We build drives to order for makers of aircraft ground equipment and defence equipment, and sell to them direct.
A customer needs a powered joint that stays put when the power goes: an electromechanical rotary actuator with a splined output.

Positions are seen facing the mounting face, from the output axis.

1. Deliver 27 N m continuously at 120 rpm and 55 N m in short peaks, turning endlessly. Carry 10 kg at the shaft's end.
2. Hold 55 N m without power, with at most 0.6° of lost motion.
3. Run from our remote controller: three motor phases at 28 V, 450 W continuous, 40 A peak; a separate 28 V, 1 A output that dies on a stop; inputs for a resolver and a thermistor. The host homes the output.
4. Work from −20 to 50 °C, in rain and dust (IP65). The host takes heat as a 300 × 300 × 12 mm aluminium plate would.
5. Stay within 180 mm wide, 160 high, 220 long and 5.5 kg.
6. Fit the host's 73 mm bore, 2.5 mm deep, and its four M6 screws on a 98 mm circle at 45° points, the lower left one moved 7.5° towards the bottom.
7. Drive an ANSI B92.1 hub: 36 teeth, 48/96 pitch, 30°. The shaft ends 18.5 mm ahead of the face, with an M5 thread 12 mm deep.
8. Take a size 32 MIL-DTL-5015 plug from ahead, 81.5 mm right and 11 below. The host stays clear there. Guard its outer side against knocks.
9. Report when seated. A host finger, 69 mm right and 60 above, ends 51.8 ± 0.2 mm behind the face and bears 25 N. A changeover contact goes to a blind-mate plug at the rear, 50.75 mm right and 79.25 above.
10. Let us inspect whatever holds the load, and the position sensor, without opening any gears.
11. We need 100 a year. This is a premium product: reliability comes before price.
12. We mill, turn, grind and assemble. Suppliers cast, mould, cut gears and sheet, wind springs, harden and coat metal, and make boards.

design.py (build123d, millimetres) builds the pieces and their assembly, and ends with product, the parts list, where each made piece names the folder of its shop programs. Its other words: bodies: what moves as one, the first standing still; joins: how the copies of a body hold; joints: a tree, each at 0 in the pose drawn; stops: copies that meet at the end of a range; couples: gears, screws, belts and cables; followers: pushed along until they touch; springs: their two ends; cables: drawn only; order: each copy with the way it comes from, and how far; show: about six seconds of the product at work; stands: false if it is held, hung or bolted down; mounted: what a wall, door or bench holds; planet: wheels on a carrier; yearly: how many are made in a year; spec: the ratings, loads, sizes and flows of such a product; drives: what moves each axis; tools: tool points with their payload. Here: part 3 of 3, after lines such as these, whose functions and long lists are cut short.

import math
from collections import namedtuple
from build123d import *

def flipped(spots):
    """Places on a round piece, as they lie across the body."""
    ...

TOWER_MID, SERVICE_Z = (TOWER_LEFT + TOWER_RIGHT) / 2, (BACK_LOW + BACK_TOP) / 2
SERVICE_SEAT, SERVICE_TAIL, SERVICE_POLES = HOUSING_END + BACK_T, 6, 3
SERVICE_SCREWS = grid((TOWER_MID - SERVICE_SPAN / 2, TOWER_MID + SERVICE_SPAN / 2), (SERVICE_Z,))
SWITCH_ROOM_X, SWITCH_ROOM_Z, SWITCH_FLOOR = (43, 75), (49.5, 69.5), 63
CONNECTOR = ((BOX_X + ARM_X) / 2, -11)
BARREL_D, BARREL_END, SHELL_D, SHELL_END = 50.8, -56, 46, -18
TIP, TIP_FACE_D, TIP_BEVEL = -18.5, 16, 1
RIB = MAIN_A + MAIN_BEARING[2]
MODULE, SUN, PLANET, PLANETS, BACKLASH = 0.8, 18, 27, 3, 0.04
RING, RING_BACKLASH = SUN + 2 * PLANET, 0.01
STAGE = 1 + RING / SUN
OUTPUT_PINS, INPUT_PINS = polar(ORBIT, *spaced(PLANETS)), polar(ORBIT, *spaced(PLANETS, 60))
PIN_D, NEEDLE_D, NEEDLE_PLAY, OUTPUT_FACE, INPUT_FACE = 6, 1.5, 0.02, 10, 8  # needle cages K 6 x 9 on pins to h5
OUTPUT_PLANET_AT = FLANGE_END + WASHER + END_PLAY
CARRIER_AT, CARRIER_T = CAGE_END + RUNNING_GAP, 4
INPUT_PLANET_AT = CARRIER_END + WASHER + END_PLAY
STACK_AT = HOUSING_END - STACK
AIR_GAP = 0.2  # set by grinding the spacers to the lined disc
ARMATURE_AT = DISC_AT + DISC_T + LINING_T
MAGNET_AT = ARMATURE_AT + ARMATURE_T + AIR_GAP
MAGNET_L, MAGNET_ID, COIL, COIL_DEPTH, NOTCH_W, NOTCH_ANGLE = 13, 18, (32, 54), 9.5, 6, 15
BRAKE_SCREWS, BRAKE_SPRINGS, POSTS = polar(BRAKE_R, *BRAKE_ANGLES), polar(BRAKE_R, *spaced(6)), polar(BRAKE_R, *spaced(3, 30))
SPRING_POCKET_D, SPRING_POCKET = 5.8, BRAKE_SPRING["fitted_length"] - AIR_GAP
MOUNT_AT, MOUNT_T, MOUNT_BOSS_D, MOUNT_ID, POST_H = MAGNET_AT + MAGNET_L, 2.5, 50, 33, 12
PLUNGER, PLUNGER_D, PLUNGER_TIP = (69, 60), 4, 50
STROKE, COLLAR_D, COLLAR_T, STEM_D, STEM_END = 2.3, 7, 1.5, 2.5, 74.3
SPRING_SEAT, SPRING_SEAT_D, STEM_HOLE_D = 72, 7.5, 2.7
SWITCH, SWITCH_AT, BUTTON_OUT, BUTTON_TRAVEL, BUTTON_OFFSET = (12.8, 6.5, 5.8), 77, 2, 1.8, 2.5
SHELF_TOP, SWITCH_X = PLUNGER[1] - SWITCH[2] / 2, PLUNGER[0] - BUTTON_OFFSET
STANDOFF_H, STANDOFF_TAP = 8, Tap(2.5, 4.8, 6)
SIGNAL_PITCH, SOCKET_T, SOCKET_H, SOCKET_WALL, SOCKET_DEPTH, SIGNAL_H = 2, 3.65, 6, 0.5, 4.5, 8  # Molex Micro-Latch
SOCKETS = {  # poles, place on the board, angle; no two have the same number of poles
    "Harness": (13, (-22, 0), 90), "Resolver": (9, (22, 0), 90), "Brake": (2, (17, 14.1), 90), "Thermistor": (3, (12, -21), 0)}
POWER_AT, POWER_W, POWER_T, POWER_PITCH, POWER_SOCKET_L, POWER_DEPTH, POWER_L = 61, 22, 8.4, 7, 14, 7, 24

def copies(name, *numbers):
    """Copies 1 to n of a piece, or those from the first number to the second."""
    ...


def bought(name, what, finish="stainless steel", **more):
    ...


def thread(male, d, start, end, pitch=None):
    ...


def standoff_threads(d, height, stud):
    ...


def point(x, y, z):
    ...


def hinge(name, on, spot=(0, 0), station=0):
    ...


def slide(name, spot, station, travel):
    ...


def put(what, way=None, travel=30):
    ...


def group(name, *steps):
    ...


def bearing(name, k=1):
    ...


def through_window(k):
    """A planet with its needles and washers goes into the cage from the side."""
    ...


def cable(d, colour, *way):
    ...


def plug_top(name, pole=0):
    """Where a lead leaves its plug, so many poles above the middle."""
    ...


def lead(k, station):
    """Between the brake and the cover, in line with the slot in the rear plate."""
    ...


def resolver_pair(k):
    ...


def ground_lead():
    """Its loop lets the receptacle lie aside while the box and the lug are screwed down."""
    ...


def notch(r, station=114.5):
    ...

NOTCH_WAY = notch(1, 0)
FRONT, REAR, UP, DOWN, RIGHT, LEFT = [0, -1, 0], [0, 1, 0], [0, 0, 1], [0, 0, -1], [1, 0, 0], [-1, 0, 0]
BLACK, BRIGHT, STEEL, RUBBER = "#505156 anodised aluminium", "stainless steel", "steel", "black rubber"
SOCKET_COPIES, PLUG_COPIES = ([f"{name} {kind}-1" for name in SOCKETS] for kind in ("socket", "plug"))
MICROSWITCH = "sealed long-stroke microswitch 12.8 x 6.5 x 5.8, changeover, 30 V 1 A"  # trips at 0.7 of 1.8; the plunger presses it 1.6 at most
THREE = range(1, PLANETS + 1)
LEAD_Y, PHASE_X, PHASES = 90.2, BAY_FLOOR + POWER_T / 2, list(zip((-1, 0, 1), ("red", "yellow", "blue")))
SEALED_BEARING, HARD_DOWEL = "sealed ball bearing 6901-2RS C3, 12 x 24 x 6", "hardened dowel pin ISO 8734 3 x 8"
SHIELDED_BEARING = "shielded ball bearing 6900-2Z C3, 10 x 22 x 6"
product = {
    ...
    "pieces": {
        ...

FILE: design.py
        **bought("Output bearing outer", "angular contact ball bearing 71805, 25 x 37 x 7", grams=13),
        **bought("Front bearing inner", SEALED_BEARING, grams=4), **bought("Front bearing outer", SEALED_BEARING, grams=7),
        **bought("Rear bearing inner", SHIELDED_BEARING), **bought("Rear bearing outer", SHIELDED_BEARING),
        **bought("Output needles", "needle roller bearing cage K 6 x 9 x 10", STEEL, grams=2), **bought("Input needles", "needle roller bearing cage K 6 x 9 x 8", STEEL, grams=1),
        **bought("Output pin", "hardened bearing roller pin ISO 3096 6 x 17.8, ground to h5", STEEL), **bought("Ring dowel", HARD_DOWEL, STEEL), **bought("Cartridge dowel", HARD_DOWEL, STEEL),
        **bought("Front dowel", "ISO2338 3x8"), **bought("Rear dowel", "ISO2338 3x8"), **bought("Key", "parallel key DIN 6885 A 3 x 3 x 10", STEEL),
        **bought("Sun bush", "sintered bronze bush 6 x 8 x 6", "bronze", material="sintered bronze"),
        **bought("Plunger bush", "sintered bronze bush 4 x 6 x 4", "bronze", material="sintered bronze"),
        **bought("Wave spring", "wave spring washer 22 x 17.2 x 0.3, gap type, for a 22 mm bearing, 2.8 free, 50 N at 1.6", material="spring steel", flexible=True),
        **bought("Lip seal", "shaft seal 30 x 38 x 4, FKM, stainless case", material="rubber FKM", grams=4),
        **bought("Lead grommet", "oval cable grommet 11 x 5 x 5", RUBBER, material="silicone"),
        **bought("Front O-ring", "ORING 76x1.5", RUBBER, material="rubber FKM"), **bought("Arm O-ring", "ORING 46x1.5", RUBBER, material="rubber FKM"),
        **bought("Cover O-ring", "ORING 79x1.5", RUBBER, material="rubber FKM"), **bought("Nut O-ring", "ORING 20x1.5", RUBBER, material="rubber FKM"),
        **bought("Plunger O-ring", "ORING 4x1", RUBBER, material="rubber FKM"), **bought("Flange O-ring", "ORING 51x1.5", RUBBER, material="rubber FKM"),
        **bought("Rear O-ring", "O-ring, cord 1.5, bore 96, laid in its groove", RUBBER, material="rubber FKM"),
        **bought("Tower O-ring", "O-ring, cord 1.5, bore 51, laid in its groove", RUBBER, material="rubber FKM"),
        **bought("Receptacle", "sealed MIL-DTL-5015 box receptacle 32-6P, 23 contacts, three of them 46 A, with pigtails", "#232326 paint", material="aluminium 6061-T6", grams=130),
        **bought("Shipping cap", "protective cap EC-32", "#f5584e plastic", material="LDPE", grams=5),
        **bought("Service connector", "sealed rectangular blind-mate connector, 3 poles 2 A, with guide posts and a header in its tail", "#5c5d62 plastic", material="PBT-GF30", grams=14,
                 threads=[thread(False, 2.5, (x, SERVICE_SEAT, z), (x, SERVICE_SEAT + 7.5, z)) for x, z in SERVICE_SCREWS]),
        **bought("Switch", MICROSWITCH, "black plastic", grams=1),
        **bought("Switch button", MICROSWITCH, "red plastic", grams=0.1),
        **bought("Power socket", "MR60 cable socket, 3 poles, 30 A, 60 A peak", "yellow plastic", material="PA6", grams=4),
        **bought("Power plug", "MR60 plug, 3 poles, 30 A, 60 A peak", "yellow plastic", material="PA6", grams=5),
        **bought("Plug clip", "flat cable clip 22 x 8.4, for an M3 screw", "white plastic", material="PA6", grams=1),
        **{k: v for name in SOCKETS for kind, what in (("socket", "header"), ("plug", "plug"))
           for k, v in bought(f"{name} {kind}", f"Molex Micro-Latch {what}, {SOCKETS[name][0]} poles, 2 A, 105 C", "white plastic", material="PA6", grams=0.5).items()},
        **bought("Switch plug", f"Molex Micro-Latch plug, {SERVICE_POLES} poles, 2 A, 105 C", "white plastic", material="PA6", grams=0.5),
        **bought("Front screw", "ISO4762 M3x14"), **bought("Rear screw", "ISO4762 M4x12"), **bought("Tower screw", "ISO7380 M2.5x10"), **bought("Box screw", "ISO4762 M4x25"),
        **bought("Side screw", "ISO4762 M3x12"), **bought("Flange screw", "ISO4762 M4x12"), **bought("Service screw", "ISO4762 M2.5x8"),
        **bought("Cartridge screw", "ISO4762 M4x16", "blackened steel"), **bought("Ring screw", "ISO4762 M3x14", "blackened steel"), **bought("Clip screw", "ISO4762 M3x6"),
        **bought("Brake pack screw", "ISO4762 M3x16"), **bought("Brake screw", "ISO4762 M3x30"), **bought("Clamp screw", "ISO4762 M2.5x8"), **bought("Bracket screw", "ISO4762 M3x16"),
        **bought("Switch screw", "ISO4762 M2x10"), **bought("Board screw", "ISO4762 M2.5x6"), **bought("Tail nut", "ISO4035 M8x0.75"),
        **bought("Lock washer", "lock washer DIN 7980 M4"), **bought("Synchro clamp", "synchro clamp for M2.5, 8 across"), **bought("Ground lug", "ring terminal M4, bent up", "tin", material="copper"),
        # The O-ring in the groove under each head isn't drawn
        **bought("Lid screw", "countersunk sealing screw M3 x 8, hexagon socket", threads=[thread(True, 3, (0, 0, -1.86), (0, 0, -8))]),
        **bought("Lid post", "hexagon standoff M3 x 12, male-female", threads=standoff_threads(3, POST_H, 6)),
        **bought("Board standoff", "hexagon standoff M2.5 x 8, male-female", threads=standoff_threads(2.5, STANDOFF_H, 4)),
    },
    # Balls ride with the outer rings, and needle cages with their planets
    "bodies": {
        "frame": ["Housing-1"],
        "output": ["Output shaft-1", "Shaft nut-1", "Bearing shim-1", "Sun bush-1", *copies("Output bearing inner", 2), *copies("Output pin", 3), *copies("Thrust washer", 6), "Nut O-ring-1"],
        **{f"output planet {k}": [f"Output planet-{k}", f"Output needles-{k}"] for k in THREE},
        "input carrier": ["Input carrier-1", "Output sun-1", *copies("Input pin", 3), *copies("Thrust washer", 7, 10)],
        **{f"input planet {k}": [f"Input planet-{k}", f"Input needles-{k}"] for k in THREE},
        "rotor": ["Rotor shaft-1", "Rotor hub-1", "Rotor-1", *copies("Key", 2), "Front bearing inner-1", "Rear bearing inner-1", "Brake hub-1", "Brake disc-1",
                  *copies("Brake lining", 2), "Resolver rotor-1", "Tail nut-1", "Thrust washer-11"],
        "armature": ["Armature-1"], "plunger": ["Plunger-1"], "button": ["Switch button-1"],
    },
    # Every screw and both nuts are set with thread-locking adhesive, which isn't listed
    "joins": [
        *[[p, "Housing-1", "press"] for p in ("Bulkhead-1", "Stator-1", "Plunger bush-1", "Front dowel-1", "Rear dowel-1")], ["Front bearing outer-1", "Bulkhead-1", "glue"],
        ["Lead grommet-1", "Rear plate-1", "press"], ["Lip seal-1", "Front plate-1", "press"], ["Shipping cap-1", "Receptacle-1", "press"], ["Brake coil-1", "Brake body-1", "glue"],
        *[[p, "Ring gear-1", "press"] for p in copies("Ring dowel", 2)], *[[p, "Front plate-1", "press"] for p in copies("Cartridge dowel", 2)],
        *[[ring, "Bearing cartridge-1", "press"] for ring in copies("Output bearing outer", 2)],
        *[[p, "Output shaft-1", "press"] for p in [*copies("Output pin", 3), *copies("Output bearing inner", 2), "Sun bush-1"]],
        *[[p, "Input carrier-1", "press"] for p in [*copies("Input pin", 3), "Output sun-1"]],
        ["Front bearing inner-1", "Rotor shaft-1", "press"], ["Rear bearing inner-1", "Rotor shaft-1", "press"], ["Rotor-1", "Rotor hub-1", "glue"],
        *[[lining, "Brake disc-1", "glue"] for lining in copies("Brake lining", 2)],
        *[[s, "Filter board-1", "solder"] for s in SOCKET_COPIES], *[[p, s, "press"] for p, s in zip(PLUG_COPIES, SOCKET_COPIES)],
        ["Power plug-1", "Power socket-1", "press"], ["Plug clip-1", "Power socket-1", "clamp"], ["Switch plug-1", "Service connector-1", "press"],
    ],

    "joints": [
        hinge("output", "frame", station=RIB), hinge("input carrier", "frame", station=CARRIER_AT), hinge("rotor", "frame", station=STACK_AT),
        *[hinge(f"output planet {k}", "output", p, OUTPUT_PLANET_AT + OUTPUT_FACE / 2) for k, p in zip(THREE, OUTPUT_PINS)],
        *[hinge(f"input planet {k}", "input carrier", p, INPUT_PLANET_AT + INPUT_FACE / 2) for k, p in zip(THREE, INPUT_PINS)],
        slide("armature", (0, 0), ARMATURE_AT, AIR_GAP), slide("plunger", PLUNGER, SWITCH_FLOOR, STROKE), slide("button", PLUNGER, SWITCH_AT, BUTTON_TRAVEL),
    ],
    "stops": [
        {"joint": "armature", "at": 0, "between": ["Armature-1", "Brake lining-2"]}, {"joint": "armature", "at": AIR_GAP, "between": ["Armature-1", "Brake body-1"]},
        {"joint": "plunger", "at": 0, "between": ["Plunger-1", "Housing-1"]}, {"joint": "plunger", "at": STROKE, "between": ["Plunger-1", "Switch bracket-1"]},
    ],
    "couples": [
        *[{"follows": f"output planet {k}", "drive": "output", "ratio": -RING / PLANET, "between": [f"Output planet-{k}", "Ring gear-1"], "planet": True} for k in THREE],
        {"follows": "input carrier", "drive": "output", "ratio": STAGE, "between": ["Output sun-1", "Output planet-1"], "planet": True},
        *[{"follows": f"input planet {k}", "drive": "input carrier", "ratio": -RING / PLANET, "between": [f"Input planet-{k}", "Ring gear-1"], "planet": True} for k in THREE],
        {"follows": "rotor", "drive": "input carrier", "ratio": STAGE, "between": ["Rotor shaft-1", "Input planet-1"], "planet": True},
    ],
    "followers": [{"joint": "button", "between": ["Switch button-1", "Plunger-1"], "toward": -1}],
    "springs": [
        *[{"copy": f"Brake spring-{k + 1}", "from": ["frame", point(x, MAGNET_AT + SPRING_POCKET, z)], "to": ["armature", point(x, MAGNET_AT - AIR_GAP, z)]} for k, (x, z) in enumerate(flipped(BRAKE_SPRINGS))],
        {"copy": "Plunger spring-1", "from": ["frame", point(PLUNGER[0], SPRING_SEAT, PLUNGER[1])], "to": ["plunger", point(PLUNGER[0], SWITCH_FLOOR + COLLAR_T, PLUNGER[1])]},
    ],
    # 1.2 N m (2.45 peak) at 3000 rpm through 25:1, at 90% efficiency
    # The rated point loses 125 W. It is continuous on a host that takes heat as an aluminium plate of 300 x 300 x 12 does (the case rises 31 K);
    # in free air the duty is S3 40% (34 K). The controller trips on the thermistor at 130 C.
    "drives": [{"joint": "output", "by": ["Stator-1", "Rotor-1"], "rated": 27, "peak": 55, "speed": 720, "brake": True}],
    "tools": [{"on": "Output shaft-1", "at": point(0, TIP, 0), "payload_kg": 10}],
    # The controller and its stop circuit stand outside; every rail enters by the receptacle. A stop removes phase and brake power, and the springs set the brake.
    # Phases: 28 V, 16 A, 33 A peak, from the controller's bridge; 12 AWG leads, receptacle - power plug - power socket - stator, away from the board.
    # Brake: 28 V, 0.5 A, from the controller's brake output and nowhere else; harness - diode, fuse, filter and clamp on the board - brake plug - coil.
    # Resolver: 7 V, 10 kHz, 50 mA, from and to the controller's converter; three shielded pairs, harness - board - resolver plug - resolver stator.
    # Each shield has its own pole in both plugs and in the receptacle, and meets the case at the board's two upper standoffs. The host homes the output.
    # Thermistor: 5 V, 1 mA, to an analogue input; harness - filter on the board - thermistor plug - winding. Case ground: receptacle - lug under a screw of the connector box.
    # Interlock switch: a potential-free changeover contact for two inputs of the host, 28 V, 10 mA; service connector - switch plug - switch. The unit feeds none of these pins.
    # Each lead to the board has 60 mm more laced up in the bay, so that the side plate comes off with it; the runs are drawn without this
    # The brake and resolver leads get their plug shells after they have passed the grommet.
    "cables": [
        *[cable(2.6, colour, ((CONNECTOR[0] - 5, SHELL_END, CONNECTOR[1] + 6 * pole), REAR), ((CONNECTOR[0] - 5, 15, CONNECTOR[1] + 6 * pole), REAR),
                ((62.5, 26, CONNECTOR[1] / 2 + 6.5 * pole), [-1, 0.15, 0.4]), ((PHASE_X, POWER_AT - POWER_L, POWER_PITCH * pole), REAR)) for pole, colour in PHASES],
        cable(5, "grey", ((CONNECTOR[0] + 0.5, SHELL_END, -13.5), REAR), ((CONNECTOR[0] - 0.5, 8, -13.5), REAR), (plug_top("Harness"), [1, 0.3, 0])),
        ground_lead(),
        *[cable(2.6, colour, ((33, LEAD_Y, 5 + 3 * pole), RIGHT), ((PHASE_X - 9, LEAD_Y, 5 + 3 * pole), RIGHT), ((PHASE_X, LEAD_Y - 9, 5 + 3 * pole), FRONT),
                ((PHASE_X, POWER_AT, POWER_PITCH * pole), FRONT)) for pole, colour in PHASES],
        cable(1.6, "white", ((33, LEAD_Y, -0.4), RIGHT), ((45, LEAD_Y, -0.4), RIGHT), ((56, 80, -0.4), [1, -1.5, 0]), ((72, 63, 3), [1, -0.5, 0.3]), (plug_top("Thermistor"), RIGHT)),
        *[resolver_pair(k) for k in range(3)],
        cable(1.6, "orange", (notch(COIL[1] / 2 - 0.2), NOTCH_WAY), (notch(31.3), NOTCH_WAY), (notch(36.5, 109.3), FRONT), (lead(3, 99), FRONT), (lead(3, 93.5), FRONT),
              ((43, 84, -8.3), [1, -0.8, 0]), ((64, 71.5, -11), [1, -0.3, -0.5]), (plug_top("Brake"), RIGHT)),
        cable(1.8, "violet", ((TOWER_MID, SERVICE_SEAT - SERVICE_TAIL + SOCKET_H - SIGNAL_H, SERVICE_Z), FRONT), ((TOWER_MID, 75.5, SERVICE_Z - 6.5), DOWN),
              ((TOWER_MID + 1.5, 81, 63.5), [0.6, 1, -0.7]), ((SWITCH_X - 5.5, 85.5, PLUNGER[1]), RIGHT)),
    ],
    # Teeth, needles and output bearings get 12 g of NLGI 2 gear grease (MIL-PRF-23827) for life, shut in by the lip seal, the front O-ring and the sealed front bearing.
    # The brake is closed poles up, and slid over its hub with the coil energised. A dummy pin leads each output pin through its washers and needles.
    # The gearhead is built spline down and goes in with the axis level; grease holds the suns' washers on their noses and the O-rings in their grooves.
    "order": [
        put("Housing-1"), put("Bulkhead-1", REAR, 40), put("Stator-1", REAR, 40),
        group("rotor", put("Rotor shaft-1"), put(bearing("Front"), REAR, 80), put("Key-1", RIGHT, 10), put("Rotor hub-1", REAR, 80), put("Rotor-1", REAR, 80),
              put(bearing("Rear"), REAR, 50), put("Key-2", RIGHT, 10), put("Thrust washer-11", FRONT, 10)),
        put("@rotor", REAR, 60),
        put("Plunger O-ring-1", REAR, 40), put("Plunger bush-1", REAR, 40), put("Plunger-1", REAR, 45), put("Plunger spring-1", REAR),
        group("switch", put("Switch bracket-1"), put(["Switch-1", "Switch button-1"], UP, 15), put(copies("Switch screw", 2), UP, 15)),
        put("@switch", REAR), put(copies("Bracket screw", 2), REAR, 35),
        put("Rear dowel-1", REAR, 10), put(["Rear O-ring-1", "Tower O-ring-1"], REAR, 55),
        group("rear plate", put("Rear plate-1"), put("Wave spring-1", FRONT, 15), put("Lead grommet-1", REAR, 10)),
        put("@rear plate", REAR, 55), put(copies("Rear screw", 6) + ["Tower screw-8"], REAR, 20),
        group("back plate", put("Back plate-1"), put("Service gasket-1", REAR, 10), put("Service connector-1", REAR, 15), put(copies("Service screw", 2), FRONT, 15), put("Switch plug-1", FRONT, 10)),
        put("@back plate", REAR, 20), put(copies("Tower screw", 7), REAR, 15),
        group("disc", put("Brake disc-1"), put("Brake lining-1", FRONT, 10), put("Brake lining-2", REAR, 10)),
        group("brake", put("Brake body-1"), put("Brake coil-1", FRONT, 15), put(copies("Brake spring", 6), FRONT, 15), put(copies("Brake spacer", 6), FRONT, 15), put("Armature-1", FRONT, 15),
              put("@disc", FRONT, 15), put("Reaction plate-1", FRONT, 15), put(copies("Brake pack screw", 3), FRONT, 20), put("Resolver mount-1", REAR, 30), put(copies("Lid post", 3), REAR, 15)),
        put("Brake hub-1", REAR, 45), put("@brake", REAR, 45), put(copies("Brake screw", 3), REAR, 45),
        put("Resolver rotor-1", REAR, 15), put("Tail nut-1", REAR, 15), put("Resolver stator-1", REAR, 20), put(copies("Synchro clamp", 3), REAR, 10), put(copies("Clamp screw", 3), REAR, 15),
        put("Cover O-ring-1", REAR, 40), put("Cover sleeve-1", REAR, 45),
        group("lid", put("End lid-1"), put("Cover O-ring-2", FRONT, 10)), put("@lid", REAR, 15), put(copies("Lid screw", 3), REAR, 15),
        group("input stage", put("Input carrier-1"), put("Output sun-1", FRONT, 15), put(copies("Thrust washer", 7, 9), REAR, 10), put(copies("Input planet", 3), REAR, 15),
              put(copies("Input needles", 3), REAR, 15), put(copies("Input pin", 3), REAR, 20), put("Thrust washer-10", FRONT, 10)),
        group("output carrier", put("Output shaft-1"), put("Sun bush-1", REAR, 25), *[step for k in THREE for step in through_window(k)], put(copies("Output pin", 3), REAR, 25)),
        group("ring", put("Ring gear-1"), put(copies("Ring dowel", 2), FRONT, 10)),
        group("cartridge", put("Bearing cartridge-1"), put(bearing("Output", 1), FRONT, 20), put("Bearing shim-1", REAR, 15), put(bearing("Output", 2), REAR, 15),
              put("@ring", REAR, 15), put(copies("Ring screw", 6), FRONT, 30)),
        group("gearhead", put("Front plate-1"), put("Lip seal-1", FRONT, 15), put(copies("Cartridge dowel", 2), REAR, 10), put("@cartridge", REAR, 15), put(copies("Cartridge screw", 6), REAR, 65),
              put("@output carrier", REAR, 85), put("Nut O-ring-1", FRONT, 35), put("Shaft nut-1", FRONT, 35), put("@input stage", REAR, 40)),
        put(["Front O-ring-1", "Arm O-ring-1", "Front dowel-1"], FRONT, 10), put("@gearhead", FRONT, 60), put(copies("Front screw", 4), FRONT, 20),
        group("box", put("Connector box-1"), put("Arm O-ring-2", REAR, 10)), put("@box", FRONT, 15), put("Ground lug-1", FRONT, 30), put(copies("Box screw", 4), FRONT, 55),
        put("Flange O-ring-1", FRONT, 10), put("Receptacle-1", FRONT, 20), put(copies("Lock washer", 4), FRONT, 10), put(copies("Flange screw", 4), FRONT, 20),
        group("phase plug", put("Power socket-1"), put("Power plug-1", FRONT, 15)), put("@phase plug", RIGHT, 75), put("Plug clip-1", RIGHT, 75), put("Clip screw-1", RIGHT, 80),
        group("side", put("Side plate-1"), put("Side gasket-1", LEFT, 10), put(copies("Board standoff", 4), LEFT, 10), put("Filter board-1", LEFT, 10), put(SOCKET_COPIES, LEFT, 10),
              put(copies("Board screw", 4), LEFT, 15), put(PLUG_COPIES, LEFT, 15)),
        put("@side", RIGHT, 35), put(copies("Side screw", 6), RIGHT, 20), put("Shipping cap-1", FRONT, 20),
    ],
    "show": [
        {"move": {"plunger": STROKE}, "seconds": 0.6}, {"move": {"armature": AIR_GAP}, "seconds": 0.3}, {"move": {"output": 360}, "seconds": 2.5},
        {"move": {"output": 0}, "seconds": 2}, {"move": {"armature": 0}, "seconds": 0.3}, {"move": {"plunger": 0}, "seconds": 0.5},
    ],
    "stands": False, "mounted": ["Front plate-1"],
    "spec": {"grams": 5000, "volts": 28, "watts": 450, "size": [162, 219.5, 142.5],
             "loads": [{"joint": "output", "newton_metres": 55}]},
}
